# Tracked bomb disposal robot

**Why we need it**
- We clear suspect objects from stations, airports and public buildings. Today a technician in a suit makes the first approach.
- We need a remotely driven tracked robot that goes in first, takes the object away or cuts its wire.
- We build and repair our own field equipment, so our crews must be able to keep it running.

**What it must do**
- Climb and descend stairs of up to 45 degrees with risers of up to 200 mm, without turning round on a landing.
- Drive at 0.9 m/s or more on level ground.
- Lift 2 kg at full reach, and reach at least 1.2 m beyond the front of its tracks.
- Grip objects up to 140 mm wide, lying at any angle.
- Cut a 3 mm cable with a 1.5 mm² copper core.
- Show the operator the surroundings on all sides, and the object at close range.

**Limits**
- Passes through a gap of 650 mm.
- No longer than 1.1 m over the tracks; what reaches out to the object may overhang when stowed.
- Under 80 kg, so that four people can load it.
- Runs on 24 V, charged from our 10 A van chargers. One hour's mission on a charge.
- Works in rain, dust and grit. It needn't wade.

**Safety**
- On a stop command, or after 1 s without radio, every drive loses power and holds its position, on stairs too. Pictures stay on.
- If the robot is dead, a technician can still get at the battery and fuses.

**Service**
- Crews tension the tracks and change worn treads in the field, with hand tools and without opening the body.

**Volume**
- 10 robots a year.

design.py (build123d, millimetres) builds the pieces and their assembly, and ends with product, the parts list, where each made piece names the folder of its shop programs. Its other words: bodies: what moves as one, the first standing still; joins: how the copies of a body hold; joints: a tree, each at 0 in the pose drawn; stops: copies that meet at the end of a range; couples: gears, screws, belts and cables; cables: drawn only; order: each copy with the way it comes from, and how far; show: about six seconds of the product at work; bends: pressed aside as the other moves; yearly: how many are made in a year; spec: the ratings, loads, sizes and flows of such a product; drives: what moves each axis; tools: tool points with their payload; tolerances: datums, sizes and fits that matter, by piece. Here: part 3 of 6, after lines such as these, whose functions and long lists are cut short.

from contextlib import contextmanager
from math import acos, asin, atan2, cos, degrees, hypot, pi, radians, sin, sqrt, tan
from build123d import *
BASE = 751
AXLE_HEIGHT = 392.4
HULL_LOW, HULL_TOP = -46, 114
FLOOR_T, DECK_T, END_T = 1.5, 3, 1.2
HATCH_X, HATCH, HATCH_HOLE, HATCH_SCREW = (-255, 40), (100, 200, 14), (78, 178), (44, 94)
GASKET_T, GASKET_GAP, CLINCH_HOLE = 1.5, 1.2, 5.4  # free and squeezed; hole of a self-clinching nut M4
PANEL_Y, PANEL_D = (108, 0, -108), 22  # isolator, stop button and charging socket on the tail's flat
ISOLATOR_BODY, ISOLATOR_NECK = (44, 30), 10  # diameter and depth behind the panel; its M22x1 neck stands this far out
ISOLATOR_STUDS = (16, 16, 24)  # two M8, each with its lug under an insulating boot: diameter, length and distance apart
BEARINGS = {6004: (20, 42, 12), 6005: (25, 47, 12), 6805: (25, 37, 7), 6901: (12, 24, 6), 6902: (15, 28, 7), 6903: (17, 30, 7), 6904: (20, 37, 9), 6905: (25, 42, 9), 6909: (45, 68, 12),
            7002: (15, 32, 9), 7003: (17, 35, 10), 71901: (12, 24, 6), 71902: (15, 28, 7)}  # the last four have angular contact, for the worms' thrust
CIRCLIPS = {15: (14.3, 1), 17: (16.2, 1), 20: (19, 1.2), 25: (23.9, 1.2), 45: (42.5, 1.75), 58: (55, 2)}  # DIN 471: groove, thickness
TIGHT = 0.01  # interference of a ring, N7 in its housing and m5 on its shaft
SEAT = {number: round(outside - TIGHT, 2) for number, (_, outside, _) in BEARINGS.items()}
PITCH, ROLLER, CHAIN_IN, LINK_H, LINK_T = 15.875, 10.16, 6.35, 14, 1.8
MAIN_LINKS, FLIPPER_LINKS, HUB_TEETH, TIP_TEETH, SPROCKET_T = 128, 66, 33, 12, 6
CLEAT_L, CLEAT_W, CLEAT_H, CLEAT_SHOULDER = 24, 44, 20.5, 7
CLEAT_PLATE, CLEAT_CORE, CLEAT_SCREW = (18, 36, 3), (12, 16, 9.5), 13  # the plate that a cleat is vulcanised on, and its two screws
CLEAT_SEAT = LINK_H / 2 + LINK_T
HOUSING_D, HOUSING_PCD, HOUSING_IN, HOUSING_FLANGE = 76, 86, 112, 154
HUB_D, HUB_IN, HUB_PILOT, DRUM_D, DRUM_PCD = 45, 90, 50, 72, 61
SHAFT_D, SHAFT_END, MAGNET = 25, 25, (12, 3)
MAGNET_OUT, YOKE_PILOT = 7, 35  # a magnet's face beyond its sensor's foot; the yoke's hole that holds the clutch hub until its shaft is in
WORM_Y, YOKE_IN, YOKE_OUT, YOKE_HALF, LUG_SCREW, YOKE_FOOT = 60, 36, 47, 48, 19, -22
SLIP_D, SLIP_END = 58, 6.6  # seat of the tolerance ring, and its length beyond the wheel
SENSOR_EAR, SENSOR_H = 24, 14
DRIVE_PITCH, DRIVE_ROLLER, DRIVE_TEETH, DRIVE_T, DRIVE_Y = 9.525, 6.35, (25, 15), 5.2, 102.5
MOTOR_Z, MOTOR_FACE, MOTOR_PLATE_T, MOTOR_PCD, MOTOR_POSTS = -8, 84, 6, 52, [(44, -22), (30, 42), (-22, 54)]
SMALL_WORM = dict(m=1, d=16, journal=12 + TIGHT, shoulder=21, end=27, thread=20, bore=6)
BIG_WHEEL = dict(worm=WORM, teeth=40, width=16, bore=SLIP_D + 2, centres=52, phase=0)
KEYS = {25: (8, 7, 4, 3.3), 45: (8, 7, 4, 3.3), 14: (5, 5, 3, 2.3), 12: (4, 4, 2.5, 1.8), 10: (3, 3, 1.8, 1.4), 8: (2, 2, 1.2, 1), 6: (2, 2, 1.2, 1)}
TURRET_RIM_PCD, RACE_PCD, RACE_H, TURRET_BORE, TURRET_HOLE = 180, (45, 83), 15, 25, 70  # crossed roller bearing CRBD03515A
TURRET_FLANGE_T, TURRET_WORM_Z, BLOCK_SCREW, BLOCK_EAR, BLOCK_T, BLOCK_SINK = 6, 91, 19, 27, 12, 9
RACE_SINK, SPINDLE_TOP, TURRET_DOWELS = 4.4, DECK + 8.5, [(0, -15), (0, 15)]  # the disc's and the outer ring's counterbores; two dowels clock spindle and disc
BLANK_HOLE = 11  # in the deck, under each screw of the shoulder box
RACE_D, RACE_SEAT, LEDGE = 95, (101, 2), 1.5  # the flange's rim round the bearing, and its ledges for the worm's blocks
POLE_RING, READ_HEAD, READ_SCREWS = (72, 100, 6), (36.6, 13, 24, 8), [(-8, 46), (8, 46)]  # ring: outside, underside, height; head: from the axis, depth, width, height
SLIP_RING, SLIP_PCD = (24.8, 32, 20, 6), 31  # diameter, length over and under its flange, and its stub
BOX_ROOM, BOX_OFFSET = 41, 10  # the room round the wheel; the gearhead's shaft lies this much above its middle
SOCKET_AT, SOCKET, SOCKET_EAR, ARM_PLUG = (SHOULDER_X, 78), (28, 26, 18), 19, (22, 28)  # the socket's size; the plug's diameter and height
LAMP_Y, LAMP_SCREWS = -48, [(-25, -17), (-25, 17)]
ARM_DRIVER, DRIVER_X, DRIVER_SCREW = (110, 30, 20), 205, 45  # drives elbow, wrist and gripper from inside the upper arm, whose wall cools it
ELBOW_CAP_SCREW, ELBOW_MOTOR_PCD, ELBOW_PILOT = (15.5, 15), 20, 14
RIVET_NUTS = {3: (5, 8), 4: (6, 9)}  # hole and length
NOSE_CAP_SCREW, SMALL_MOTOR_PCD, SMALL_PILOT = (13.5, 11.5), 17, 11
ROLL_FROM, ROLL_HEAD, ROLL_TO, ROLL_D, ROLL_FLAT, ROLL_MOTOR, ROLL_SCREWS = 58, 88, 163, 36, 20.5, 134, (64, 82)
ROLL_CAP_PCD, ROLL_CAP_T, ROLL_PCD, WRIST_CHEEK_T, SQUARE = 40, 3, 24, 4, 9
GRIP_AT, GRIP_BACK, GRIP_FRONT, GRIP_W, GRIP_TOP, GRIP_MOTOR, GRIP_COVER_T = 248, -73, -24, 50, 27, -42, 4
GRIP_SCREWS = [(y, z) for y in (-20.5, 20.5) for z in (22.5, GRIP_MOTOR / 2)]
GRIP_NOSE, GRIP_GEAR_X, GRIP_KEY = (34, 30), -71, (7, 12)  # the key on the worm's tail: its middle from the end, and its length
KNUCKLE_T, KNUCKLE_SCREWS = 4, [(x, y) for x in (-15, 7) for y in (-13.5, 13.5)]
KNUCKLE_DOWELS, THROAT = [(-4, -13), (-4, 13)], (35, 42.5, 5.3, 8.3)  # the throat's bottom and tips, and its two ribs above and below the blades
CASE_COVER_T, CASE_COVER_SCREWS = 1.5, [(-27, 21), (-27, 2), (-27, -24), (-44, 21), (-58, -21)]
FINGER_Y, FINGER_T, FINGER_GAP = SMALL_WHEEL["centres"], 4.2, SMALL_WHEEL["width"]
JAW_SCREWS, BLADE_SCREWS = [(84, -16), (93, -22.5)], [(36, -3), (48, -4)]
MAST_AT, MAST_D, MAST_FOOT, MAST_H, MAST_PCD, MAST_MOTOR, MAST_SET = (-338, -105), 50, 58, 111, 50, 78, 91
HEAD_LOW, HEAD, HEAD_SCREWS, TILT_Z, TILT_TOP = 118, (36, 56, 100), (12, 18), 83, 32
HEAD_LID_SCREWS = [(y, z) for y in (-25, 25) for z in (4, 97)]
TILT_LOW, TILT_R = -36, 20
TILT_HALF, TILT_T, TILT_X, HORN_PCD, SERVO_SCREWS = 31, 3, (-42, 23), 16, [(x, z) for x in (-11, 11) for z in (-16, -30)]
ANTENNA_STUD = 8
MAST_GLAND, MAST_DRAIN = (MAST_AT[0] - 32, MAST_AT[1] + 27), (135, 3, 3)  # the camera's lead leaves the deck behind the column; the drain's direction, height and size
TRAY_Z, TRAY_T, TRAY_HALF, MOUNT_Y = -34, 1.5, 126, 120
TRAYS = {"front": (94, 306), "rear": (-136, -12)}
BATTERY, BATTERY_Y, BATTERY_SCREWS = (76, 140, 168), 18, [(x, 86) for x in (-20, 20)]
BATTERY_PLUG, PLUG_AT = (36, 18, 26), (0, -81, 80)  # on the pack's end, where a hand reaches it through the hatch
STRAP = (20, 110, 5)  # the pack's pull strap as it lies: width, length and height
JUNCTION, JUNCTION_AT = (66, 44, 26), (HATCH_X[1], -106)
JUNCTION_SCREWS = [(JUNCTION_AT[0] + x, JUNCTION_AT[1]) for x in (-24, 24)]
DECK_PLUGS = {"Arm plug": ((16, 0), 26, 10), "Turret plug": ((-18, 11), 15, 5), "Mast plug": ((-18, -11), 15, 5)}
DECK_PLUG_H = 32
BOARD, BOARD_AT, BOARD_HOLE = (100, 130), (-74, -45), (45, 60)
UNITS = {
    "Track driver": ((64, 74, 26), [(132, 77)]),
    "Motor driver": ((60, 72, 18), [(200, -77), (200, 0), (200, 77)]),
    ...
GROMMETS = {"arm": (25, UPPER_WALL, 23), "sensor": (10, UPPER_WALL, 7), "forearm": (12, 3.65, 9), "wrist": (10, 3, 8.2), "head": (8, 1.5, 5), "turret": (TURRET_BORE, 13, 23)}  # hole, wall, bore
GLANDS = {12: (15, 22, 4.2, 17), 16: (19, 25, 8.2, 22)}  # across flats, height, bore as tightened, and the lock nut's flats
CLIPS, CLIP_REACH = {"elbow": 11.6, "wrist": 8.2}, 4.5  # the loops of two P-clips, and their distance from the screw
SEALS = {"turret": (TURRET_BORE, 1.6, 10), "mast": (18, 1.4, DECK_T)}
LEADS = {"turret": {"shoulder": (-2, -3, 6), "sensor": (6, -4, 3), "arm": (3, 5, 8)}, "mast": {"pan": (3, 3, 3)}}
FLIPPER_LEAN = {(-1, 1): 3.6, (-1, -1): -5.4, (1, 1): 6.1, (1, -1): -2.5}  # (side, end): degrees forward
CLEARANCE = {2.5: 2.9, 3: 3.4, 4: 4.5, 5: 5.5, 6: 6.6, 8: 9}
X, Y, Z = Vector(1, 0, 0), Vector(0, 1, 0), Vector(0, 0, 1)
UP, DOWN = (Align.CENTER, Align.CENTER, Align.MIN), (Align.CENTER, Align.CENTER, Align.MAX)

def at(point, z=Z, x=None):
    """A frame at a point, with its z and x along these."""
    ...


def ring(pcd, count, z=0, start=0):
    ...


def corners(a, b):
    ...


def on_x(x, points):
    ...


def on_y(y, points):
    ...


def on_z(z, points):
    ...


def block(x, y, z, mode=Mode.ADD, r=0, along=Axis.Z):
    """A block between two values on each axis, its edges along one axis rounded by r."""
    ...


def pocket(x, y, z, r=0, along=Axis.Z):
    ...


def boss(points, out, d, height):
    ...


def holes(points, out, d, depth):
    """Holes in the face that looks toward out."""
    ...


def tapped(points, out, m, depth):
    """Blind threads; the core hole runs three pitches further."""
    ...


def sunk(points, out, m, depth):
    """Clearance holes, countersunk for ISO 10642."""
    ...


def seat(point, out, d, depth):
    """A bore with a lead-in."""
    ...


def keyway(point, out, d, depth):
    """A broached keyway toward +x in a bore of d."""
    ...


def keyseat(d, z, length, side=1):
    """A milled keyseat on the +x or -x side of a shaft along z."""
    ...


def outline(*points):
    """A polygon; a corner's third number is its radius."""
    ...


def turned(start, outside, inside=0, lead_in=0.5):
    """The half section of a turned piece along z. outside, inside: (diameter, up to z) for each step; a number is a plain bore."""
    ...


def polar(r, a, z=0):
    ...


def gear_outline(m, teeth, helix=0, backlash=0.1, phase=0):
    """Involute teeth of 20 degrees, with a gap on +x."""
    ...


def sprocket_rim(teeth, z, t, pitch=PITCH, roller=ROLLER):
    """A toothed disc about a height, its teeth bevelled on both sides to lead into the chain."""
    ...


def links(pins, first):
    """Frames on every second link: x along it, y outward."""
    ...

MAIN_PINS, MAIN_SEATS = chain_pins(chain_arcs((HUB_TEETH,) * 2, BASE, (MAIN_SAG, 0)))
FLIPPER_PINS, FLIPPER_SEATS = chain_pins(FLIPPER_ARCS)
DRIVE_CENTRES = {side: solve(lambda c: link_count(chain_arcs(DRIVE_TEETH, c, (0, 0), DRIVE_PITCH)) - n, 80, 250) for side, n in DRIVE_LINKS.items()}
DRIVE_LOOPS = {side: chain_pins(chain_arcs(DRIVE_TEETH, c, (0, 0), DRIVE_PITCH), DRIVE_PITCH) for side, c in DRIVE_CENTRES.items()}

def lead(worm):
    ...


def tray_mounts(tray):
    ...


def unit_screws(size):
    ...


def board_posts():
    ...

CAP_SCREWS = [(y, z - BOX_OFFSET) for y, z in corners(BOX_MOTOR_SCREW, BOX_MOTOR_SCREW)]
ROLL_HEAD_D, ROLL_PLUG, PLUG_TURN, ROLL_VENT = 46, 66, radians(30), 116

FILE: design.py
def make_roll_housing():
    """Along z from the wrist's pitch axis, x up; a seat for two bearings 6902."""
    with BuildPart() as part:
        revolve(turned(ROLL_FROM, [(ROLL_HEAD_D, ROLL_HEAD), (ROLL_D, ROLL_TO - 6), (ROLL_HEAD_D, ROLL_TO)],
                       [(27, ROLL_MOTOR), (SMALL_PILOT, ROLL_MOTOR + 4), (24, ROLL_TO - 14), (SEAT[6902], ROLL_TO)]), Axis.Z)
        holes(ring(SMALL_MOTOR_PCD, 4, ROLL_MOTOR + 4, 45), Z, CLEARANCE[2.5], 4)
        for s in (-1, 1):
            pocket((-20, 20), (s * ROLL_FLAT, s * 30), (ROLL_FROM, ROLL_HEAD))
            holes([(0, s * ROLL_FLAT, z) for z in ROLL_SCREWS], Y * s, 5, 9)
        holes(ring(ROLL_CAP_PCD, 4, ROLL_TO, 45), Z, 3, 6)
        holes([polar(-ROLL_HEAD_D / 2, -PLUG_TURN, ROLL_PLUG)], polar(-1, -PLUG_TURN), 12, 12)
        holes([(ROLL_D / 2, 0, ROLL_VENT)], X, 6, 6)
    return part.part


def make_roll_cap():
    """Holds the bearings in the housing against a pull on the gripper"""
    with BuildPart() as part:
        Cylinder(ROLL_HEAD_D / 2 + 2, ROLL_CAP_T, align=UP)
        holes([(0, 0, ROLL_CAP_T)], Z, 24, ROLL_CAP_T)
        sunk(ring(ROLL_CAP_PCD, 4, ROLL_CAP_T, 45), Z, 3, ROLL_CAP_T)
    return part.part


def make_roll_spindle():
    face, back, neck = GRIP_AT + GRIP_BACK - GRIP_COVER_T, ROLL_TO - 14, ROLL_TO + ROLL_CAP_T + 1
    with BuildPart() as part:  # its bearings lie between a collar and a DIN 471 clip
        revolve(turned(ROLL_MOTOR + 8, [(14.98, back - 1.1), (CIRCLIPS[15][0], back), (15 + TIGHT, ROLL_TO), (19, neck), (32, face)], 6, 0.3), Axis.Z)
        keyway((0, 0, face), Z, 6, 30)
        holes(ring(ROLL_PCD, 4, face, 45), Z, 3, face - neck)
    return part.part


# ---------------------------------------------------------------- gripper
GRIP_SET, GRIP_SET_TOP, FINGER_KEY = GRIP_GEAR_X + 9.5, 7.8, round(FINGER_GAP + 2 * FINGER_T)
# A disc spring presses each finger with 580 N against a shim, on the side to which a cut pushes its blade: the finger has no end play,
# and rocks only when more than 140 N spread the blades. The shim is bought thicker, and ground down until the blades just pass
SHIM, DISC_SPRING = (12, 18, 1), (12.2, 25, 0.7, 1.6)  # DIN 988; DIN 2093 C with its free height, fitted at the shim's thickness
BUSH_FACE = FINGER_KEY / 2 + SHIM[2]
GRIP_CAMERA_SCREWS, GRIP_LAMP = [(-56, s * 19) for s in (-1, 1)], (0, -44)


def case_outline():
    """Square on top, and round about the motor."""
    with BuildSketch() as sketch:
        with Locations((0, GRIP_MOTOR)):
            Circle(GRIP_W / 2)
            Rectangle(GRIP_W, GRIP_TOP - GRIP_MOTOR, align=(Align.CENTER, Align.MIN))
    return sketch.sketch


def make_gripper_body():
    """The gear case, and a nose with the worm in two bearings 71901."""
    w, h, end = GRIP_NOSE[0] / 2, GRIP_NOSE[1] / 2, SMALL_WORM["end"]
    with BuildPart() as part:
        extrude(Plane.YZ.offset(GRIP_BACK) * case_outline(), GRIP_FRONT - GRIP_BACK, dir=X)
        block((GRIP_FRONT, end), (-w, w), (-h, h))
        with BuildSketch(Plane.YZ.offset(GRIP_BACK)) as room:
            with Locations((0, 0), (0, GRIP_MOTOR)):
                Circle(GRIP_W / 2 - 2)
            fillet([v for v in room.vertices() if abs(v.Y - GRIP_MOTOR / 2) < 1], 3)
        extrude(amount=-end - 3 - GRIP_BACK, mode=Mode.SUBTRACT)
        seat((end, 0, 0), X, SEAT[71901], 2 * end)
        holes([(-end, 0, 0)], X, 19, 3)
        pocket((-20.5, 20.5), (-w, w), (-6, 6), 3.5, Axis.Y)  # the wheels reach in here
        tapped(on_x(GRIP_BACK, GRIP_SCREWS), -X, 3, 7)
        tapped(on_x(end, corners(*NOSE_CAP_SCREW)), X, 3, 6)
        for s in (-1, 1):
            holes(on_z(s * h, KNUCKLE_SCREWS), Z * s, 3, h - 6)
            holes(on_z(s * h, KNUCKLE_DOWELS), Z * s, 4, h - 6)
        tapped(on_z(GRIP_TOP, GRIP_CAMERA_SCREWS), Z, 3, 7)
        holes([(GRIP_SET, 0, GRIP_TOP)], Z, 4.5, 6)  # for the set screw's key
        holes([(GRIP_FRONT, *GRIP_LAMP)], X, 8, 6)
        tapped(on_y(-GRIP_W / 2, CASE_COVER_SCREWS), -Y, 2.5, 5.5)
        holes([(-50, -GRIP_W / 2, -6)], -Y, 10, 6)  # for greasing the gears
    return part.part


def make_gear_case_cover():
    """x along the gripper, y up."""
    with BuildPart() as part:
        block((GRIP_BACK + 9, GRIP_FRONT), (-28, GRIP_TOP - 2), (0, CASE_COVER_T), r=2)
        holes(on_z(CASE_COVER_T, CASE_COVER_SCREWS), Z, CLEARANCE[2.5], CASE_COVER_T)
    return part.part


def make_throat_cap():
    """Holds the worm's front bearing. Its two ribs lead a cable to the middle of the blades, and stop it there."""
    (w, h), (bottom, tip, inner, outer), end = (a / 2 for a in GRIP_NOSE), THROAT, SMALL_WORM["end"]
    with BuildPart() as part:
        block((-w, w), (-h, h), (0, 3))
        for s in (-1, 1):
            extrude(Plane.XZ.offset(-s * inner) * outline((-w, 3), (w, 3), (w, tip - end), (w - 1, tip - end), (0, bottom - end, 3.5), (1 - w, tip - end), (-w, tip - end)), outer - inner, dir=Y * s)
        holes([(0, 0, 0)], -Z, 18, 1)
        holes(on_z(3, corners(*NOSE_CAP_SCREW)), Z, CLEARANCE[3], 3)
    return part.part


def make_gripper_cover():
    """y up, z toward the fingers."""
    t = GRIP_COVER_T
    with BuildPart() as part:
        extrude(case_outline(), t, dir=Z)
        holes(on_z(t, GRIP_SCREWS), Z, CLEARANCE[3], t)
        sunk(ring(ROLL_PCD, 4, t, 45), Z, 3, t)
        holes([(0, GRIP_MOTOR, t)], Z, SMALL_PILOT, t)
        sunk([(x, GRIP_MOTOR + y, t) for x, y, _ in ring(SMALL_MOTOR_PCD, 4, 0, 45)], Z, 2.5, t)
    return part.part


GRIP_GEAR = dict(m=1, teeth=-GRIP_MOTOR, width=6, backlash=0.1)


def grip_gear_blank():
    with BuildPart() as part:
        revolve(turned(0, [(GRIP_GEAR["teeth"] + 2, GRIP_GEAR["width"]), (16, 13)], 6, 0), Axis.Z)
        holes([(8, 0, GRIP_SET - GRIP_GEAR_X)], X, 3, 8)
    return part.part


def make_grip_gear():
    """A key carries its torque; the set screw over the key only holds it in place."""
    with BuildPart() as part:
        add(grip_gear_blank())
        keyway((0, 0, 13), Z, 6, 13)
        extrude(gear_outline(GRIP_GEAR["m"], GRIP_GEAR["teeth"], backlash=GRIP_GEAR["backlash"]), 13, dir=Z, mode=Mode.INTERSECT)
    return part.part


def make_knuckle_plate():
    with BuildPart() as part:
        extrude(outline((GRIP_FRONT + 1, -FINGER_Y - 13, 4), (13, -FINGER_Y - 13, 12), (13, FINGER_Y + 13, 12), (GRIP_FRONT + 1, FINGER_Y + 13, 4)), KNUCKLE_T, dir=Z)
        holes([(0, s * FINGER_Y, KNUCKLE_T) for s in (-1, 1)], Z, 15, KNUCKLE_T)
        holes(on_z(KNUCKLE_T, KNUCKLE_SCREWS), Z, CLEARANCE[3], KNUCKLE_T)
        holes(on_z(KNUCKLE_T, KNUCKLE_DOWELS), Z, 4, KNUCKLE_T)
    return part.part


def make_finger_bush():
    face = GRIP_NOSE[1] / 2
    with BuildPart() as part:
        revolve(turned(BUSH_FACE, [(DISC_SPRING[1] + 0.6, BUSH_FACE + 2), (19, face), (15.04, face + KNUCKLE_T)], 12, 0.3), Axis.Z)
    return part.part


def make_finger_pin():
    end = GRIP_NOSE[1] / 2 + KNUCKLE_T
    with BuildPart() as part:  # its square-ended key lies between shim and spring, and so holds it in
        revolve(turned(-end, [(11.97, end)], lead_in=0.3), Axis.Z)
        keyseat(12, 0, FINGER_KEY + 4)
    return part.part


# Plates, jaws and blades are ground to thickness, since the springs' force and the blades' gap hang on them. stock: what is left for that on each side.
SERRATION = [(84 + 2 * k, 0.1 - FINGER_Y + (k % 2) * 1.2) for k in range(3, 9)]
FLANK = (77, -15.3)  # from here to the first tooth, plates and jaw carry a rubber facing


def finger_blank(stock=0):
    """About its pivot, with the gripper shut; y points outward."""
    top, t = FINGER_T + stock, FINGER_T + 2 * stock
    with BuildPart() as part:
        extrude(Pos(0, 0, -stock) * outline((-11.5, -11.5, 11), (73.2, -11.5, 6), FLANK, *SERRATION, (101, 1 - FINGER_Y), (101, -20, 4), (76, 3, 10), (0, 11.5), (-11.5, 11.5, 11)), t, dir=Z)
        holes([(0, 0, top)], Z, 12, t)
        holes(on_z(top, JAW_SCREWS), Z, CLEARANCE[3], t)
        holes(on_z(top, BLADE_SCREWS), Z, 3, t)
    return part.part


def make_finger_plate():
    with BuildPart() as part:
        add(finger_blank())
        keyway((0, 0, FINGER_T), Z, 12, FINGER_T)
    return part.part


def finger_jaw(stock=0):
    with BuildPart() as part:
        extrude(Pos(0, 0, -stock) * outline(FLANK, *SERRATION, (100, -20), (82, -4)), FINGER_GAP + 2 * stock, dir=Z)
        holes(on_z(FINGER_GAP + stock, JAW_SCREWS), Z, 3, FINGER_GAP + 2 * stock)
    return part.part


def make_finger_jaw():
    return finger_jaw()


def make_jaw_facing():
    """Rubber on the jaw's inner corner, where a round object bears. It ends 0.5 behind the teeth, so that the blades still close."""
    low = 0.6 - FINGER_Y
    with BuildPart() as part:
        extrude(outline(FLANK, (73.6, -18.9), (83.7, low, 3), (89.3, low), SERRATION[0]), FINGER_GAP + 2 * FINGER_T, dir=Z)
    return part.part


BLADE_T, BLADE_EDGE, BLADE_BEVEL = FINGER_GAP / 2 - 0.02, ((32, -31.5), (40, -31.5)), 40


def blade_blank(stock=0):
    """Only a short edge stands out of the finger, near the pivot and clear of what the jaws grip."""
    (x0, y), (x1, _) = BLADE_EDGE
    with BuildPart() as part:
        extrude(Pos(0, 0, -stock) * outline((x0, y), (x1, y), (x1, -24), (x1 + 3, -11.5, 3), (53, -11.5, 2), (53, 1, 2), (x0, 2.5, 2)), BLADE_T + 2 * stock, dir=Z)
        holes(on_z(BLADE_T + stock, BLADE_SCREWS), Z, CLEARANCE[3], BLADE_T + 2 * stock)
    return part.part


def make_cutter_blade():
    """The two blades pass each other on their ground faces, 0.04 apart. At the drive's peak they shear a 3 mm cable with a core of 1.5 mm2."""
    (x0, y), (x1, _) = BLADE_EDGE
    with BuildPart() as part:
        add(blade_blank())
        extrude(Plane.YZ.offset(x0) * outline((y, 0), (y + BLADE_T / tan(radians(BLADE_BEVEL)), BLADE_T), (y, BLADE_T)), x1 - x0, dir=X, mode=Mode.SUBTRACT)
    return part.part


# ---------------------------------------------------------------- mast
HEAD_LEADS = [(0, 20), (0, TILT_Z - 30)]  # the mast's cable, and the camera's


def make_mast_column():
    with BuildPart() as part:  # the pan motor hangs under the web; a seat for two bearings 6805
        revolve(turned(0, [(MAST_FOOT, 14), (MAST_D, MAST_H - 8), (MAST_FOOT, MAST_H)], [(42, MAST_MOTOR), (SMALL_PILOT, MAST_MOTOR + 4), (33, MAST_H - 14), (SEAT[6805], MAST_H)]), Axis.Z)
        tapped(ring(MAST_PCD, 4), -Z, 4, 9)
        holes(ring(SMALL_MOTOR_PCD, 4, MAST_MOTOR + 4, 45), Z, CLEARANCE[2.5], 4)
        holes([(0, MAST_D / 2, MAST_SET)], Y, 5, 10)  # for the key of the hub's set screw; a screw plugs it
        turn, height, size = MAST_DRAIN
        holes([polar(MAST_FOOT / 2, radians(turn), height)], polar(1, radians(turn)), size, 10)
    return part.part


def make_pan_hub():
    with BuildPart() as part:
        revolve(turned(MAST_SET - 4, [(25 + TIGHT, MAST_H), (28.5, MAST_H + 1), (MAST_FOOT, HEAD_LOW)], 6, 0.4), Axis.Z)
        keyway((0, 0, HEAD_LOW), Z, 6, HEAD_LOW - MAST_SET + 4)
        sunk(on_z(MAST_H + 1, corners(*HEAD_SCREWS)), -Z, 4, HEAD_LOW - MAST_H - 1)
        holes([(-12.5, 0, MAST_SET)], -X, 4, 12.5)
    return part.part


def make_mast_head():
    """Open to the rear, for the tilt servo."""
    x, y, h = HEAD[0] / 2, HEAD[1] / 2, HEAD[2]
    with BuildPart() as part:
        block((-x, x), (-y, y), (0, h))
        pocket((-x, x - 3), (6 - y, y - 4), (11, h - 4), 4.2, Axis.X)
        tapped(on_z(0, corners(*HEAD_SCREWS)), -Z, 4, 7.5)
        tapped(on_x(-x, HEAD_LID_SCREWS), -X, 2.5, 6)
        holes([(0, y, TILT_Z)], Y, 21.5, 5)
        sunk([(a, y, TILT_Z + b) for a, b in SERVO_SCREWS], Y, 2.5, 4)
        holes([(0, -y, TILT_Z)], -Y, 5, 6)
    return part.part


def make_head_lid():
    with BuildPart() as part:
        block((-HEAD[1] / 2, HEAD[1] / 2), (0, HEAD[2]), (0, 1.5), r=1)
        holes(on_z(1.5, HEAD_LID_SCREWS), Z, CLEARANCE[2.5], 1.5)
        holes(on_z(1.5, HEAD_LEADS), Z, GROMMETS["head"][0], 1.5)
    return part.part


def make_tilt_bracket():
    """About the tilt axis; the hole on top takes a 1/4-20 screw."""
    y, t, top = TILT_HALF, TILT_T, TILT_TOP
    with BuildPart() as part:
        extrude(Plane.YZ * outline((-y - t, TILT_LOW), (-y, TILT_LOW), (-y, top, t), (y, top, t), (y, TILT_LOW), (y + t, TILT_LOW), (y + t, top + t, 2 * t), (-y - t, top + t, 2 * t)), 50, both=True)
        extrude(Plane.XZ * outline((TILT_X[0], TILT_LOW, TILT_R), (TILT_X[1], TILT_LOW, TILT_R), (TILT_X[1], 40), (TILT_X[0], 40)), 40, both=True, mode=Mode.INTERSECT)
        holes([(0, 0, top + t)], Z, 6.6, t)
        holes([(0, -y - t, 0)], -Y, 6.3, t)
        holes(on_y(y + t, ring(HORN_PCD, 4)), Y, CLEARANCE[2.5], t)
    return part.part


# ---------------------------------------------------------------- bought parts
SCREW_KINDS = {"Cap screw": "ISO4762", "Button screw": "ISO7380", "Countersunk screw": "ISO10642", "Set screw": "ISO4026", "Hexagon screw": "ISO4017"}


def make_screw(kind, m, length):
    key = {2.5: 2, 3: 2.5, 4: 3, 5: 4, 6: 5, 8: 6, 6.35: 5}[m] * (1 if kind == "Cap screw" else 0.8 if kind != "Set screw" else 0.6)
    r, h = {"Cap screw": ({2.5: 4.5, 3: 5.5, 4: 7, 5: 8.5, 6: 10, 8: 13}.get(m, 0) / 2, m), "Button screw": ({2.5: 4.7, 6: 10.5}.get(m, 1.9 * m) / 2, 0.55 * m)}.get(kind, (1.12 * m, 0))
    with BuildPart() as part:
        with BuildSketch(Plane.XZ):
            with BuildLine():
                shank = [(0, h), (0, -length), (0.39 * m, -length), (m / 2, 0.11 * m - length)]
                if kind == "Button screw":
                    Polyline((0.4 * m, h), *shank, (m / 2, 0), (r, 0), (r, 0.15 * h))
                    RadiusArc((r, 0.15 * h), (0.4 * m, h), -r)
                else:
                    head = {"Cap screw": [(m / 2, 0), (r, 0), (r, 0.9 * h), (r - 0.1 * h, h)], "Countersunk screw": [(m / 2, m / 2 - r), (r, 0)], "Set screw": [(m / 2, 0)]}[kind]
                    Polyline(*shank, *head, close=True)
            make_face()
        revolve(axis=Axis.Z)
        with BuildSketch(Plane.XY.offset(h)):
            RegularPolygon(key / 2, 6, major_radius=False)
        extrude(amount=-0.45 * m, mode=Mode.SUBTRACT)
    return part.part


def make_hexagon_screw(m, length, flats, height):
    with BuildPart() as part:
        with BuildSketch():
            RegularPolygon(flats / 2, 6, major_radius=False)
        extrude(amount=height)
        revolve(turned(-length, [(m, 0)], lead_in=0.1 * m), Axis.Z)
    return part.part

def make_dowel(d, length):
    with BuildPart() as part:
        revolve(turned(0, [(d, length)], lead_in=0.1 * d), Axis.Z)
    return part.part


def make_sleeve(inside, outside, height):
    with BuildPart() as part:
        revolve(turned(0, [(outside, height)], inside, 0), Axis.Z)
    return part.part


def make_nut(m, flats, height):
    with BuildPart() as part:
        with BuildSketch():
            RegularPolygon(flats / 2, 6, major_radius=False)
            Circle(m / 2, mode=Mode.SUBTRACT)
        extrude(amount=height)
    return part.part


def make_clinch_nut():
    with BuildPart() as part:
        revolve(turned(-0.9, [(CLINCH_HOLE, 0), (7.9, 2)], 4, 0), Axis.Z)
    return part.part


def make_bearing(number, inner):
    d, outside, width = BEARINGS[number]
    split = d + 0.32 * (outside - d)
    return make_sleeve(d, split, width) if inner else make_sleeve(split + 0.6, outside, width)


def make_circlip(d):
    groove, t = CIRCLIPS[d]
    with BuildPart() as part:
        boss([(-0.5, 0, 0)], Z, groove + 0.14 * d + 1.4, t)
        holes([(0, 0, t)], Z, groove, t)
        pocket((0, d), (-1, 1), (0, t))
    return part.part


def make_key(d, length, form):
    """Form A has round ends, form B square ones."""
    width, height, *_ = KEYS[d]
    with BuildPart() as part:
        with BuildSketch(Plane.YZ):
            (SlotOverall if form == "A" else Rectangle)(length, width, rotation=90)
        extrude(amount=height)
    return part.part


def chain(pins, pitch, roller, inside, height, t, tabs):
    """A closed roller chain about z = 0."""
    with BuildPart() as outer:
        with BuildSketch(Plane.XY.offset(inside / 2 + t)):
            SlotCenterToCenter(pitch, height)
        extrude(amount=t)
        boss([(s * pitch / 2, 0, inside / 2 + 2 * t) for s in (-1, 1)], Z, roller / 2, 0.8)
        if tabs:
            block((-pitch / 2, pitch / 2), (height / 2, CLEAT_SEAT), (inside / 2 + t, CLEAT_W / 2 - 1))
            holes([(0, CLEAT_SEAT, CLEAT_SCREW)], Y, 3, t)
        mirror(about=Plane.XY)
    with BuildPart() as inner:
        with BuildSketch(Plane.XY.offset(inside / 2)):
            SlotCenterToCenter(pitch, height - 0.4)
        extrude(amount=t)
        mirror(about=Plane.XY)
        boss([(s * pitch / 2, 0, -inside / 2) for s in (-1, 1)], Z, roller, inside)
    solids = [spot * solid for first, link in enumerate((outer, inner)) for spot in links(pins, first) for solid in link.solids()]
    return solids[0].fuse(*solids[1:], glue=True)


def make_main_chain():
    return chain(MAIN_PINS, PITCH, ROLLER, CHAIN_IN, LINK_H, LINK_T, True)


def make_flipper_chain():
    return chain(FLIPPER_PINS, PITCH, ROLLER, CHAIN_IN, LINK_H, LINK_T, True)


def make_drive_chain(side):
    return chain(DRIVE_LOOPS[side][0], DRIVE_PITCH, DRIVE_ROLLER, 5.72, 8.2, 1.2, False)


DRIVE_SPROCKETS = {"Hub drive sprocket": (DRIVE_TEETH[0], HUB_D, 62, HUB_IN), "Motor sprocket": (DRIVE_TEETH[1], 14, 32, HUB_IN + 1)}  # teeth, bore, hub, inner end
DRIVE_SET = DRIVE_Y - 7


def make_drive_sprocket(teeth, bore, hub, start):
    end = HOUSING_IN - 2
    with BuildPart() as part:
        sprocket_rim(teeth, DRIVE_Y, DRIVE_T, DRIVE_PITCH, DRIVE_ROLLER)
        boss([(0, 0, start)], Z, hub, end - start)
        seat((0, 0, end), Z, bore, end - start)
        keyway((0, 0, end), Z, bore, end - start)
        holes([(0, hub / 2, DRIVE_SET)], Y, 5, hub / 2)
    return part.part


# Gearmotors face +z. Body: (diameter, length) of each stage; flange: size; fixing: holes and thread, or clearance if there is a flange.
# Each rated torque in the drives is at most the motor's, times the ratios, times 0.5 to 0.85 for the gearhead and 0.35 to 0.5 for a worm.
SMALL_MOTOR = dict(pilot=(SMALL_PILOT - 0.02, 2), shaft=(6, 22), fixing=(ring(SMALL_MOTOR_PCD, 4, 0, 45), 2.5))
MOTORS = {
    "Track motor": dict(body=[(62, 58), (72, 74), (56, 26)], pilot=(40, 2), shaft=(14, 26), fixing=(ring(MOTOR_PCD, 4, 0, 45), 5), grams=2100,
                        name="geared brushless motor 24 V 350 W 6000 rpm 30:1 with encoder and spring brake"),
    "Flipper motor": dict(body=[(42, 41), (40, 71), (40, 28)], flange=(48, 48, 5), pilot=(24.9, 3), shaft=(8, 23), fixing=(corners(LUG_SCREW, LUG_SCREW), 4), grams=880,
                          name="geared DC motor 24 V 110 W 5800 rpm 26:1 with encoder and spring brake"),
    "Turret motor": dict(body=[(30, 36), (29, 42), (26, 8)], flange=(64, 30, 4), pilot=(23.9, 2), shaft=(8, 18), fixing=([(-BLOCK_EAR, 0), (BLOCK_EAR, 0)], 4), grams=320,
                         name="geared DC motor 24 V 25 W 9000 rpm 66:1 with encoder"),
    "Shoulder motor": dict(body=[(60, 92), (50, 8)], flange=(64, 64, 50), pilot=(34.9, 3), shaft=(10, 18), offset=BOX_OFFSET, fixing=(CAP_SCREWS, 4), grams=1250,
                           name="geared DC motor 24 V 90 W 4000 rpm 80:1 with encoder, and spring brake with a hand release that springs back"),
    "Elbow motor": dict(body=[(32, 43), (30, 68), (30, 30)], pilot=(ELBOW_PILOT - 0.02, 2), shaft=(8, 23), fixing=(ring(ELBOW_MOTOR_PCD, 4, 0, 45), 3), grams=520,
                        name="geared DC motor 24 V 60 W 8000 rpm 111:1 with encoder and spring brake"),
    "Wrist motor": dict(SMALL_MOTOR, body=[(26, 30), (25.6, 42), (22, 8)], grams=210, name="geared DC motor 24 V 25 W 9500 rpm 43:1 with multi-turn absolute encoder"),
    "Roll motor": dict(SMALL_MOTOR, body=[(26, 34), (25, 26), (22, 8)], grams=160, name="geared DC motor 24 V 8 W 8000 rpm 1000:1 with multi-turn absolute encoder"),
    "Grip motor": dict(SMALL_MOTOR, body=[(26, 24), (25, 33), (22, 5)], grams=160, name="geared DC motor 24 V 16 W 9000 rpm 180:1 with multi-turn absolute encoder"),
    "Pan motor": dict(SMALL_MOTOR, body=[(26, 32), (25, 28), (22, 8)], grams=160, name="geared DC motor 12 V 5 W 6000 rpm 800:1 with multi-turn absolute encoder"),
}


def make_motor(which):
    motor, z = MOTORS[which], 0
    y = -motor.get("offset", 0)
    with BuildPart() as part:
        for d, length in motor["body"]:
            boss([(0, y, z)], -Z, d, length)
            z -= length
        points, m = motor["fixing"]
        if "pilot" in motor:
            boss([(0, 0, 0)], Z, *motor["pilot"])
        if "flange" in motor:
            w, h, t = motor["flange"]
            block((-w / 2, w / 2), (y - h / 2, y + h / 2), (-t, 0), r=4)
            holes(on_z(0, points), Z, CLEARANCE[m], t)
        else:
            holes(on_z(0, points), Z, m, 2.4 * m)
        holes([(0, 0, 4)], Z, motor["shaft"][0] + 0.1, 14)
        holes([(0, 0, -7.8)], Z, motor["shaft"][0] + 2.2, 2.2)
        if which == "Shoulder motor":  # its terminal box, and the seam between gearhead and motor flange
            block((-15, 15), (y + 26, y + 44), (-92, -66), r=3)
            block((-9, 9), (y + 44, y + 54), (-88, -72), r=2)
            block((6, 14), (y - 6, y + 24), (z - 4, z), r=2)  # the brake's release lever
            holes([(0, 0, 3)], Z, 29, 2)
            with BuildSketch(Plane((0, y, -44))):
                Rectangle(w, h)
                RectangleRounded(w - 1.4, h - 1.4, 4, mode=Mode.SUBTRACT)
            extrude(amount=1, mode=Mode.SUBTRACT)
    return part.part


def make_motor_shaft(which):
    d, length = MOTORS[which]["shaft"]
    width, height, sink, _ = KEYS[d]
    with BuildPart() as part:
        revolve(turned(-9.9, [(d + 2, -7.9), (d, length)], lead_in=0.3), Axis.Z)
        block((0, d / 2 - sink + height), (-width / 2, width / 2), (length - 13, length - 1))
    return part.part


def make_tolerance_ring():
    """Its waves press into hub and wheel, and let the wheel slip in a fall."""
    return make_sleeve(SLIP_D - 0.08, BIG_WHEEL["bore"] + 0.08, BIG_WHEEL["width"])


def make_disc_spring():
    """Its inner edge lies on z = 0."""
    inside, outside, t, free = DISC_SPRING
    rise = (free + SHIM[2]) / 2 - t
    with BuildPart() as part:
        revolve(Plane.XZ * outline((inside / 2, 0), (outside / 2, rise), (outside / 2, rise + t), (inside / 2, t)), Axis.Z)
    return part.part


def make_turret_race(inner):
    """The inner ring is tapped M4 right through; the outer one is counterbored."""
    with BuildPart() as part:
        add(make_sleeve(35, 65, RACE_H) if inner else make_sleeve(65.6, RACE_D, RACE_H))
        holes(ring(RACE_PCD[not inner], 8, RACE_H), Z, 4 if inner else CLEARANCE[4], RACE_H)
        if not inner:
            holes(ring(RACE_PCD[1], 8, RACE_H), Z, 8, RACE_SINK)
    return part.part


def make_shaft_seal():
    with BuildPart() as part:  # with its lip and rubber rim as they are free
        revolve(Plane.XZ * outline((34.1, 0), (34.1, 7), (27, 7), (HUB_PILOT / 2 - 0.3, 4), (HUB_PILOT / 2 - 0.3, 2), (27, 2), (28, 5), (32, 5), (32, 0)), Axis.Z)
    return part.part


def make_angle_sensor():
    with BuildPart() as part:
        with BuildSketch():
            SlotCenterToCenter(2 * SENSOR_EAR, 9)
            Circle(20)
        extrude(amount=2.5)
        boss([(0, 0, 0)], Z, 34, SENSOR_H)
        holes([(0, 0, 0)], -Z, 26.4, MAGNET_OUT + 1.5)
        holes([(s * SENSOR_EAR, 0, 2.5) for s in (-1, 1)], Z, CLEARANCE[3], 2.5)
    return part.part


def make_unit(which):
    size = x, y, z = UNITS[which][0]
    with BuildPart() as part:
        block((-x / 2, x / 2), (-y / 2, y / 2), (0, z), r=2)
        if "driver" in which or which == "Converter":  # cooling fins
            for k in range(-3, 4):
                pocket((6 * k - 1.5, 6 * k + 1.5), (-y / 2, y / 2), (z - 7, z))
        holes(on_z(0, unit_screws(size)), -Z, 3, 7)
    return part.part


def make_battery():
    with BuildPart() as part:
        block((-BATTERY[0] / 2, BATTERY[0] / 2), (-BATTERY[1] / 2, BATTERY[1] / 2), (0, BATTERY[2]), r=5)
        (w, length, _), (_, y, z) = BATTERY_PLUG, PLUG_AT
        block((-w / 2 - 2, w / 2 + 2), (y - length / 2 - 2, -BATTERY[1] / 2), (z - 10, z + 10))  # its socket
        pocket((-w / 2, w / 2), (y - length / 2, y + length / 2), (z, z + 10), 3)
        width, length, height = STRAP
        half = [(length / 2, 0), (length / 2, 1.5), (length / 2 - 12, 1.5), (length / 2 - 22, height)]
        under = [(length / 2 - 22.3, height - 1.5), (length / 2 - 12.3, 0)]
        strap = outline(*half, *[(-y, z) for y, z in half[::-1] + under[::-1]], *under)
        extrude(Plane.YZ * Pos(0, BATTERY[2]) * strap, width / 2, both=True)
    return part.part


def make_battery_plug():
    w, length, height = BATTERY_PLUG
    with BuildPart() as part:
        block((-w / 2, w / 2), (-length / 2, length / 2), (0, height), r=3)
    return part.part


def make_rubber_mount():
    return make_sleeve(4, 15, TRAY_Z - HULL_LOW)


def make_stop_relay():
    with BuildPart() as part:
        block((-6.5, 6.5), (-14.5, 14.5), (0, 16))
    return part.part


def make_grommet(hole, wall, bore):
    """Its flange lies on z = 0, and its lip springs out behind the wall."""
    r = hole / 2
    with BuildPart() as part:
        revolve(Plane.XZ * outline((bore / 2, 1), (r + 1.5, 1), (r + 1.5, 0), (r, 0), (r, -wall), (r + 0.6, -wall), (r - 0.2, -wall - 1.2), (bore / 2, -wall - 1.2)), Axis.Z)
    return part.part


def make_cable_seal(which):
    """A rubber insert, squeezed in its hole, that closes round each cable."""
    d, over_size, height = SEALS[which]
    with BuildPart() as part:
        revolve(turned(0, [(d + over_size, height)]), Axis.Z)
        for x, y, size in LEADS[which].values():
            holes([(x, y, height)], Z, size + 0.1, height)
    return part.part


def make_cable_clip(d):
    """A P-clip about its screw, its loop along x."""
    centre = (0, CLIP_REACH + d / 2, d / 2 + 1)
    with BuildPart() as part:
        block((-4, 4), (-4, centre[1]), (0, 2))
        with Locations(at(centre, X)):
            Cylinder(d / 2 + 1, 8)
            Cylinder(d / 2, 8, mode=Mode.SUBTRACT)
        holes([(0, 0, 2)], Z, CLEARANCE[3], 2)
    return part.part


def make_rivet_nut(m):
    # Its small head lies flush, and the bulge behind the wall isn't drawn
    return make_sleeve(m, *RIVET_NUTS[m])


def make_breather():
    with BuildPart() as part:
        add(make_hexagon_screw(6, 6, 11, 5))
        boss([(0, 0, 5)], Z, 8, 2)
    return part.part


def make_vent():
    with BuildPart() as part:
        add(make_hexagon_screw(6, 4, 13, 3))
        revolve(turned(3, [(17, 8)], lead_in=1.5), Axis.Z)
    return part.part


def make_blanking_grommet():
    with BuildPart() as part:
        add(make_grommet(BLANK_HOLE, DECK_T, BLANK_HOLE - 3))
        boss([(0, 0, 0)], Z, BLANK_HOLE, 1)
    return part.part


def make_gland(m):
    """Its thread points to -z."""
    flats, height = GLANDS[m][:2]
    with BuildPart() as part:
        add(make_nut(m - 2, flats, 3.5))
        revolve(turned(-8, [(m, 3.5), (0.8 * flats, 5.5), (1.1 * flats, height - 5), (0.9 * flats, height)], GLANDS[m][2], 0.8), Axis.Z)
    return part.part


def make_turret_socket():
    (x, y, z), d = SOCKET, ARM_PLUG[0]
    with BuildPart() as part:
        block((-SOCKET_EAR - 5, SOCKET_EAR + 5), (-6, 6), (0, 3), r=3)
        block((-x / 2, x / 2), (-y / 2, y / 2), (0, z), r=3)
        holes([(0, 0, z)], Z, d - 4, 8)
        holes([(s * SOCKET_EAR, 0, 3) for s in (-1, 1)], Z, CLEARANCE[4], 3)
    return part.part


def make_shoulder_plug():
    d, height = ARM_PLUG
    with BuildPart() as part:
        revolve(turned(-7.5, [(d - 4, 0), (d, height - 10), (13, height)]), Axis.Z)
    return part.part


def make_arm_driver():
    x, y, z = ARM_DRIVER
    with BuildPart() as part:
        block((-x / 2, x / 2), (-y / 2, y / 2), (0, z), r=2, along=Axis.X)
        holes([(s * DRIVER_SCREW, 0, 0) for s in (-1, 1)], -Z, 3, 7)
    return part.part


def make_slip_ring():
    """Its body turns with the spindle, and its stub stays with the harness below. It comes with its jacketed leads moulded in."""
    d, above, below, _ = SLIP_RING
    with BuildPart() as part:
        revolve(turned(-below, [(d, -2.5), (37, 0), (d, above)], [(12.1, 8 - below), (0, above)], 0.3), Axis.Z)
        holes(ring(SLIP_PCD, 4, 0, 22.5), Z, CLEARANCE[3], 2.5)
    return part.part


def make_slip_ring_stub():
    *_, below, stub = SLIP_RING
    with BuildPart() as part:
        boss([(0, 0, 7.9 - below)], -Z, 12, stub + 7.9)
    return part.part


def make_read_head():
    near, depth, width, height = READ_HEAD
    with BuildPart() as part:
        block((-width / 2, width / 2), (near, near + depth), (-height, 0), r=1.5)
        holes(on_z(0, READ_SCREWS), Z, CLEARANCE[3], height)
    return part.part


def make_junction_box():
    x, y, z = JUNCTION
    with BuildPart() as part:
        block((-x / 2, x / 2), (-y / 2, y / 2), (0, z), r=3)
        holes([(a - JUNCTION_AT[0], 0, 0) for a, _ in JUNCTION_SCREWS], -Z, 4, 8)
        for place, d, _ in DECK_PLUGS.values():
            holes([(*place, z)], Z, d - 4, 8)
    return part.part


def make_deck_plug(which):
    _, d, lead_d = DECK_PLUGS[which]
    with BuildPart() as part:
        revolve(turned(-7.5, [(d - 4, 0), (d, DECK_PLUG_H - 10), (lead_d + 4, DECK_PLUG_H)]), Axis.Z)
    return part.part


def make_panel_unit(head):
    """A switch or socket for a 22 mm hole, with the panel's face at z = 0."""
    with BuildPart() as part:
        revolve(turned(-36, [(20, -12), (PANEL_D, 0), (30, 4), *head]), Axis.Z)
    return part.part


def make_isolator():
    """A battery master switch, with the panel's face at z = 0. It goes in from behind, and its nut lies outside."""
    (d, depth), (boot, length, apart) = ISOLATOR_BODY, ISOLATOR_STUDS
    with BuildPart() as part:
        revolve(turned(-END_T - depth, [(d, -END_T), *PANEL_UNITS["Isolator"]]), Axis.Z)
        boss([(0, s * apart / 2, -END_T - depth) for s in (-1, 1)], -Z, boot, length)
    return part.part


def make_antenna():
    with BuildPart() as part:
        revolve(turned(-ANTENNA_STUD, [(8, 0), (13, 10), (7, 16)]), Axis.Z)
        boss([(0, 0, 13)], (sin(radians(11)), 0, cos(radians(11))), 6, 104)
    return part.part


def make_spot_lamp():
    """On its foot, about the shoulder box's top."""
    with BuildPart() as part:
        block((-35, -15), (-22, 22), (0, 3), r=3)
        block((-35, -15), (-9, 9), (3, 24), r=2)
        revolve(Pos(0, 0, 30) * outline((-44, 0), (49, 0), (49, 18), (51, 18), (51, 21), (44, 21), (36, 13), (-41, 13), (-44, 11)), Axis((0, 0, 30), X))
        boss([(-35, 0, 30)], X, 30, 20)  # the foot's clamp, and its screw
        boss([(-25, -8, 12)], -Y, 7, 3.5)
        holes([(-25, -11.5, 12)], -Y, 3, 2)
        holes(on_z(3, LAMP_SCREWS), Z, CLEARANCE[4], 3)
    return part.part


def make_limit_switch():
    with BuildPart() as part:
        block((-16, 16), (-7, 7), (0, 9), r=1.5)
        holes([(s * 10, 0, 9) for s in (-1, 1)], Z, CLEARANCE[3], 9)
    return part.part


def make_switch_lever():
    """A spring leaf, which the folding forearm presses down."""
    with BuildPart() as part:
        extrude(Plane.XZ * outline((13.2, 9), (16, 9), (44, 15.2), (44, 15.7), (16, 9.5), (13.2, 9.5)), 3, both=True)
    return part.part


def make_wrist_plug():
    with BuildPart() as part:
        revolve(turned(-8, [(12, 0), (17, 5), (20, 17), (15, 26), (10, 32)]), Axis.Z)
    return part.part


def make_roll_plug():
    """An angled plug: its stud along -z, its cable leaning toward +x."""
    with BuildPart() as part:
        boss([(0, 0, -7)], Z, 12, 7)
        boss([(0, 0, 0)], Z, 17, 9)
        boss([(0, 0, 5)], (1, 0, 1), 12, 14)
    return part.part


def make_grip_camera():
    with BuildPart() as part:
        block((-7, 7), (-24, 24), (0, 2.5), r=2)
        block((-15, 13), (-14, 14), (2.5, 34), r=3, along=Axis.X)
        holes([(0, y, 2.5) for _, y in GRIP_CAMERA_SCREWS], Z, CLEARANCE[3], 2.5)
    return part.part


def make_grip_lens():
    with BuildPart() as part:
        revolve(turned(0, [(30, 5), (14, 9)]), Axis.Z)
    return part.part


def make_grip_lamp():
    with BuildPart() as part:
        revolve(turned(-6, [(8, 0), (24, 20)], [(0, 18), (18, 20)], 1), Axis.Z)
    return part.part


SERVO_FACE = HEAD[1] / 2 - 4


def make_servo():
    """About its output, which points to +y."""
    with BuildPart() as part:
        block((-14, 14), (SERVO_FACE - 34, SERVO_FACE), (-36, 8.5), r=3.5, along=Axis.Y)
        holes([(0, SERVO_FACE, 0)], Y, 8.1, 6)
        holes(on_y(SERVO_FACE, SERVO_SCREWS), Y, 2.5, 6)
    return part.part


def make_servo_horn():
    with BuildPart() as part:
        boss([(0, SERVO_FACE - 5.9, 0)], Y, 8, 7)
        boss([(0, SERVO_FACE + 0.5, 0)], Y, 20.5, TILT_HALF - SERVO_FACE - 0.5)
        holes(on_y(TILT_HALF, ring(HORN_PCD, 4)), Y, 2.5, 6)
    return part.part


def make_shoulder_screw():
    with BuildPart() as part:
        revolve(turned(-12.5, [(5, -6.5), (6, 0), (10, 4.5)], lead_in=0.4), Axis.Z)
        with BuildSketch(Plane.XY.offset(4.5)):
            RegularPolygon(1.5, 6, major_radius=False)
        extrude(amount=-2.5, mode=Mode.SUBTRACT)
    return part.part


CAMERA_AXIS = 38  # over the tilt bracket


def make_camera_body():
    with BuildPart() as part:
        block((-72, 22), (-29, 29), (8, 68), r=9, along=Axis.X)
        for y, z in corners(29, 19):  # the grooves along its extruded case
            pocket((-72, 22), (y - 1, y + 1), (CAMERA_AXIS + z - 1, CAMERA_AXIS + z + 1))
        block((-22, 18), (-16, 16), (0, 8), r=3)
        block((-26, 6), (-16, 16), (68, 77), r=3)
        boss([(-10, 0, 77)], Z, 5, 20)
        holes([(0, 0, 0)], -Z, 6.35, 9)
    return part.part


def make_camera_front():
    with BuildPart() as part:
        block((22, 42), (-30, 30), (7, 69), r=10, along=Axis.X)
        boss([(42, 0, CAMERA_AXIS)], X, 56, 9)
        holes([(51, 0, CAMERA_AXIS)], X, 42, 3)
        holes([(48, 0, CAMERA_AXIS)], X, 28, 3)
    return part.part


def make_camera_back():
    with BuildPart() as part:
        block((-79, -72), (-30, 30), (7, 69), r=10, along=Axis.X)
    return part.part


# ---------------------------------------------------------------- where each copy stands, in the order of assembly
PLACES, BODIES, JOINS, STEPS = {}, {"hull": []}, [], [[]]
JOINTS, STOPS, COUPLES, DRIVES, CABLES = [], [], [], [], []


def point(frame, p=(0, 0, 0)):
    return (frame * Pos(*p)).position


def heading(frame, v=Z):
    return point(frame, tuple(v)) - frame.position


def plain(v):
    return [round(a, 4) for a in v]


def copy(piece, place, body):
    PLACES.setdefault(piece, []).append(place)
    BODIES.setdefault(body, []).append(name := f"{piece}-{len(PLACES[piece])}")
    return name


def step(names, way=None, travel=None, **how):
    STEPS[-1].append({"put": names, **({"from": plain(way), "travel": travel} if way is not None and STEPS[-1] else {}), **how})


def put(piece, place, body, way=Z, travel=40, **how):
    """One copy, which comes from way (along its own axes)."""
    step([name := copy(piece, place, body)], heading(place, way), travel, **how)
    return name


@contextmanager
def group(name, way, travel, **how):
    """What is built aside, and then goes in as one."""
    STEPS.append([])
    yield
    steps = STEPS.pop()
    step(["@" + name], way, travel, **how)
    STEPS[-1].insert(-1, {"group": name, "steps": steps})


def join(a, b, how="press"):
    JOINS.append([a, b, how])


def screws(kind, m, length, frame, points, out, body, spare=2):
    # Every screw but those of the hatches is set with medium thread locker, which the joins leave out
    step([copy(f"{kind} screw M{m}x{length}", frame * at(p, out), body) for p in points], heading(frame, out), length + spare)


def bearing(number, place, way, housing, shaft, travel=30):
    """housing, shaft: the bodies of its rings. Gives the outer and the inner ring."""
    rings = [copy(f"Bearing {number} {which} ring", place, body) for which, body in (("outer", housing), ("inner", shaft))]
    step(rings, heading(place, way), travel)
    return rings


def seated(rings, housing, shaft):
    join(rings[0], housing)
    join(rings[1], shaft)


def worm_unit(piece, sizes, number, place, case, on, body):
    """Presses both bearings on a worm. The three go in as one, with the case warmed to 60 C so that the outer rings slide to their seats."""
    worm = put(piece, place, body)
    for z, way in ((-sizes["end"], -Z), (sizes["shoulder"], Z)):
        seated(bearing(number, place * Pos(0, 0, z), way, on, body), case, worm)
    return worm


def key(d, length, shaft, z, body, form="A"):
    return put(f"Key {form} {KEYS[d][0]}x{KEYS[d][1]}x{length}", shaft * Pos(d / 2 - KEYS[d][2], 0, z), body, X, 5)


def circlip(d, place, way, shaft, body):
    join(put(f"Circlip {d}", place, body, way, 6), shaft, "snap")


def grommet(which, place, wall, body):
    join(put(f"Grommet, {which}", place, body, Z, GROMMETS[which][1] + 4), wall, "snap")


def gland(m, place, wall, body, **how):
    put(f"Gland M{m}", place, body, Z, 12)
    step([copy(f"Gland nut M{m}", place * at((0, 0, -wall), -Z, Y), body)], **(how or {"way": heading(place, -Z), "travel": 12}))


def clinch_nuts(frame, points, out, sheet):
    for p in points:
        join(put("Clinch nut M4", frame * at(p, out), "hull", Z, 10), sheet)


def rivet_nuts(m, frame, points, out, wall, body):
    for p in points:
        join(put(f"Rivet nut M{m}", frame * at(p, out) * Pos(0, 0, -RIVET_NUTS[m][1]), body, Z, 12), wall, "crimp")


def cable_clip(which, place, body, length):
    put(f"Cable clip, {which}", place, body, Z, 20)
    screws("Button", 3, length, place, [(0, 0, 2)], Z, body)


def magnet_holder(place, shaft, body):
    holder = put("Magnet holder", place, body, Z, 10)
    join(holder, shaft, "glue")
    join(put("Magnet", place * Pos(0, 0, MAGNET_OUT - MAGNET[1]), body, Z, 10), holder, "glue")


def gearmotor(which, place, turned_to, fixed, body, travel=40):
    """Case and output shaft; the shaft's key lies toward turned_to. Gives both."""
    parts = [copy(which, place, fixed), copy(which + " shaft", at(place.position, heading(place), turned_to), body)]
    step(parts, heading(place, -Z), travel)
    return parts


def sensor(place, fixed, length=10):
    put("Angle sensor", place, fixed, Z, 8)
    screws("Cap", 3, length, place, [(s * SENSOR_EAR, 0, 2.5) for s in (-1, 1)], Z, fixed)


def hinge(name, on, frame, axis=Z, limits=None):
    JOINTS.append({"name": name, "type": "hinge", "on": on, "moves": name, "at": plain(frame.position), "axis": plain(heading(frame, axis)), **({"range": limits} if limits else {})})


def drive(joint, motor, rated, peak, speed):
    DRIVES.append({"joint": joint, "by": motor, "rated": rated, "peak": peak, "speed": speed, "brake": "brake" in MOTORS.get(motor[0].partition("-")[0], {}).get("name", "")})


def meshed(wheel, frame, toward, along):
    """The place of the worm that lies toward this side of a wheel, along that way; and its turns for one of the wheel about its z."""
    axis, x = heading(frame), heading(frame, X)
    hand = round(axis.cross(toward).dot(along))
    angle = degrees(atan2(x.cross(toward).dot(axis), x.dot(toward)))
    turn = hand * (angle * wheel["teeth"] - 360 * wheel["phase"])
    return at(frame.position + toward * wheel["centres"], along, -toward) * Rot(0, 0, turn), -hand * wheel["teeth"]


def worm_drive(joint, on, place, ratio, worm, wheel):
    # A shim foil behind the outer ring of one bearing takes out the worm's end play, and isn't drawn
    hinge(joint + " worm", on, place)
    COUPLES.append({"follows": joint + " worm", "drive": joint, "ratio": ratio, "between": [worm, wheel]})


def screwed(worm, place):
    """A worm is screwed into its throated wheel."""
    return {"lead": round(lead(worm), 4), "at": plain(place.position)}


def off_pitch(angle, pitch):
    return abs((angle + pitch / 2) % pitch - pitch / 2)


HULL = Pos(0, 0, AXLE_HEIGHT)
BATTERY_AT = HULL * Pos(HATCH_X[1], BATTERY_Y, HULL_LOW)
SIDE_NAME, END_NAME = {-1: "right", 1: "left"}, {-1: "rear", 1: "front"}
TOOTH = 360 / HUB_TEETH


class Corner:
    """One of the four axles: frames with z outward, and the names of its bodies."""

    def __init__(self, side, end):
        self.side, self.end, self.name = side, end, f"{END_NAME[end]} {SIDE_NAME[side]}"
        self.flipper, self.tip = self.name + " flipper", self.name + " tip"
        self.hub = f"{SIDE_NAME[side]} track" if end < 0 else self.name + " hub"
        self.frame = HULL * at((end * BASE / 2, 0, 0), Y * side, X * -side)
        # A sprocket goes on its hub in eight positions, an eighth of a tooth apart.
        self.main_turn = self.seen(MAIN_SEATS[end > 0])
        self.drive_tilt = degrees(asin(MOTOR_Z / DRIVE_CENTRES[side]))
        wanted = self.seen(self.drive_tilt + DRIVE_LOOPS[side][1][0])
        self.hub_turn = min((self.main_turn + n * TOOTH / 8 for n in range(8 * HUB_TEETH)), key=lambda a: off_pitch(a - wanted, 360 / DRIVE_TEETH[0]))
        lean = -90 - side * FLIPPER_LEAN[side, end] + FLIPPER_SEATS[0] - self.main_turn
        self.arm_turn = round(lean / (TOOTH / 8)) * TOOTH / 8 + self.main_turn - FLIPPER_SEATS[0]
        self.arm, self.axle = self.frame * Rot(0, 0, self.arm_turn), self.frame * Rot(0, 0, self.hub_turn)

    def seen(self, angle):
        return angle if self.side < 0 else 180 - angle

    def sprocket(self, y, wanted):
        turn = min((self.hub_turn + 45 * k for k in range(8)), key=lambda a: off_pitch(a - wanted, TOOTH))
        return self.frame * Rot(0, 0, turn) * Pos(0, 0, y - SPROCKET_T / 2)


CORNERS = {(side, end): Corner(side, end) for side in (-1, 1) for end in (-1, 1)}


def fit_tray(which):
    x0, x1 = TRAYS[which]
    top = TRAY_Z + TRAY_T
    step([copy("Rubber mount", HULL * Pos(x, y, HULL_LOW), "hull") for x, y in tray_mounts(which)], Z, 20)
    screws("Button", 4, 6, HULL, on_z(HULL_LOW - FLOOR_T, tray_mounts(which)), -Z, "hull")
    with group(which + " tray", Z, 60):
        put(which.capitalize() + " tray", HULL * Pos(0, 0, TRAY_Z), "hull")
        for unit, (size, spots) in UNITS.items():
            for x, y in spots:
                if x0 < x < x1:
                    put(unit, HULL * Pos(x, y, top), "hull")
                    screws("Button", 3, 8, HULL * Pos(x, y, TRAY_Z), on_z(0, unit_screws(size)), -Z, "hull")
        if x0 < BOARD_AT[0] < x1:
            step([copy("Board spacer", HULL * Pos(x, y, top), "hull") for x, y in board_posts()], Z, 20)
            screws("Button", 3, 6, HULL, on_z(TRAY_Z, board_posts()), -Z, "hull")
            with group("board", Z, 40):
                board = put("Controller board", HULL * Pos(*BOARD_AT, top + 12), "hull")
                join(put("Stop relay", HULL * Pos(*BOARD_AT, top + 13.6), "hull", Z, 10), board, "glue")  # soldered
            screws("Button", 3, 6, HULL, on_z(top + 13.6, board_posts()), Z, "hull")
    screws("Button", 4, 6, HULL, on_z(top, tray_mounts(which)), Z, "hull")
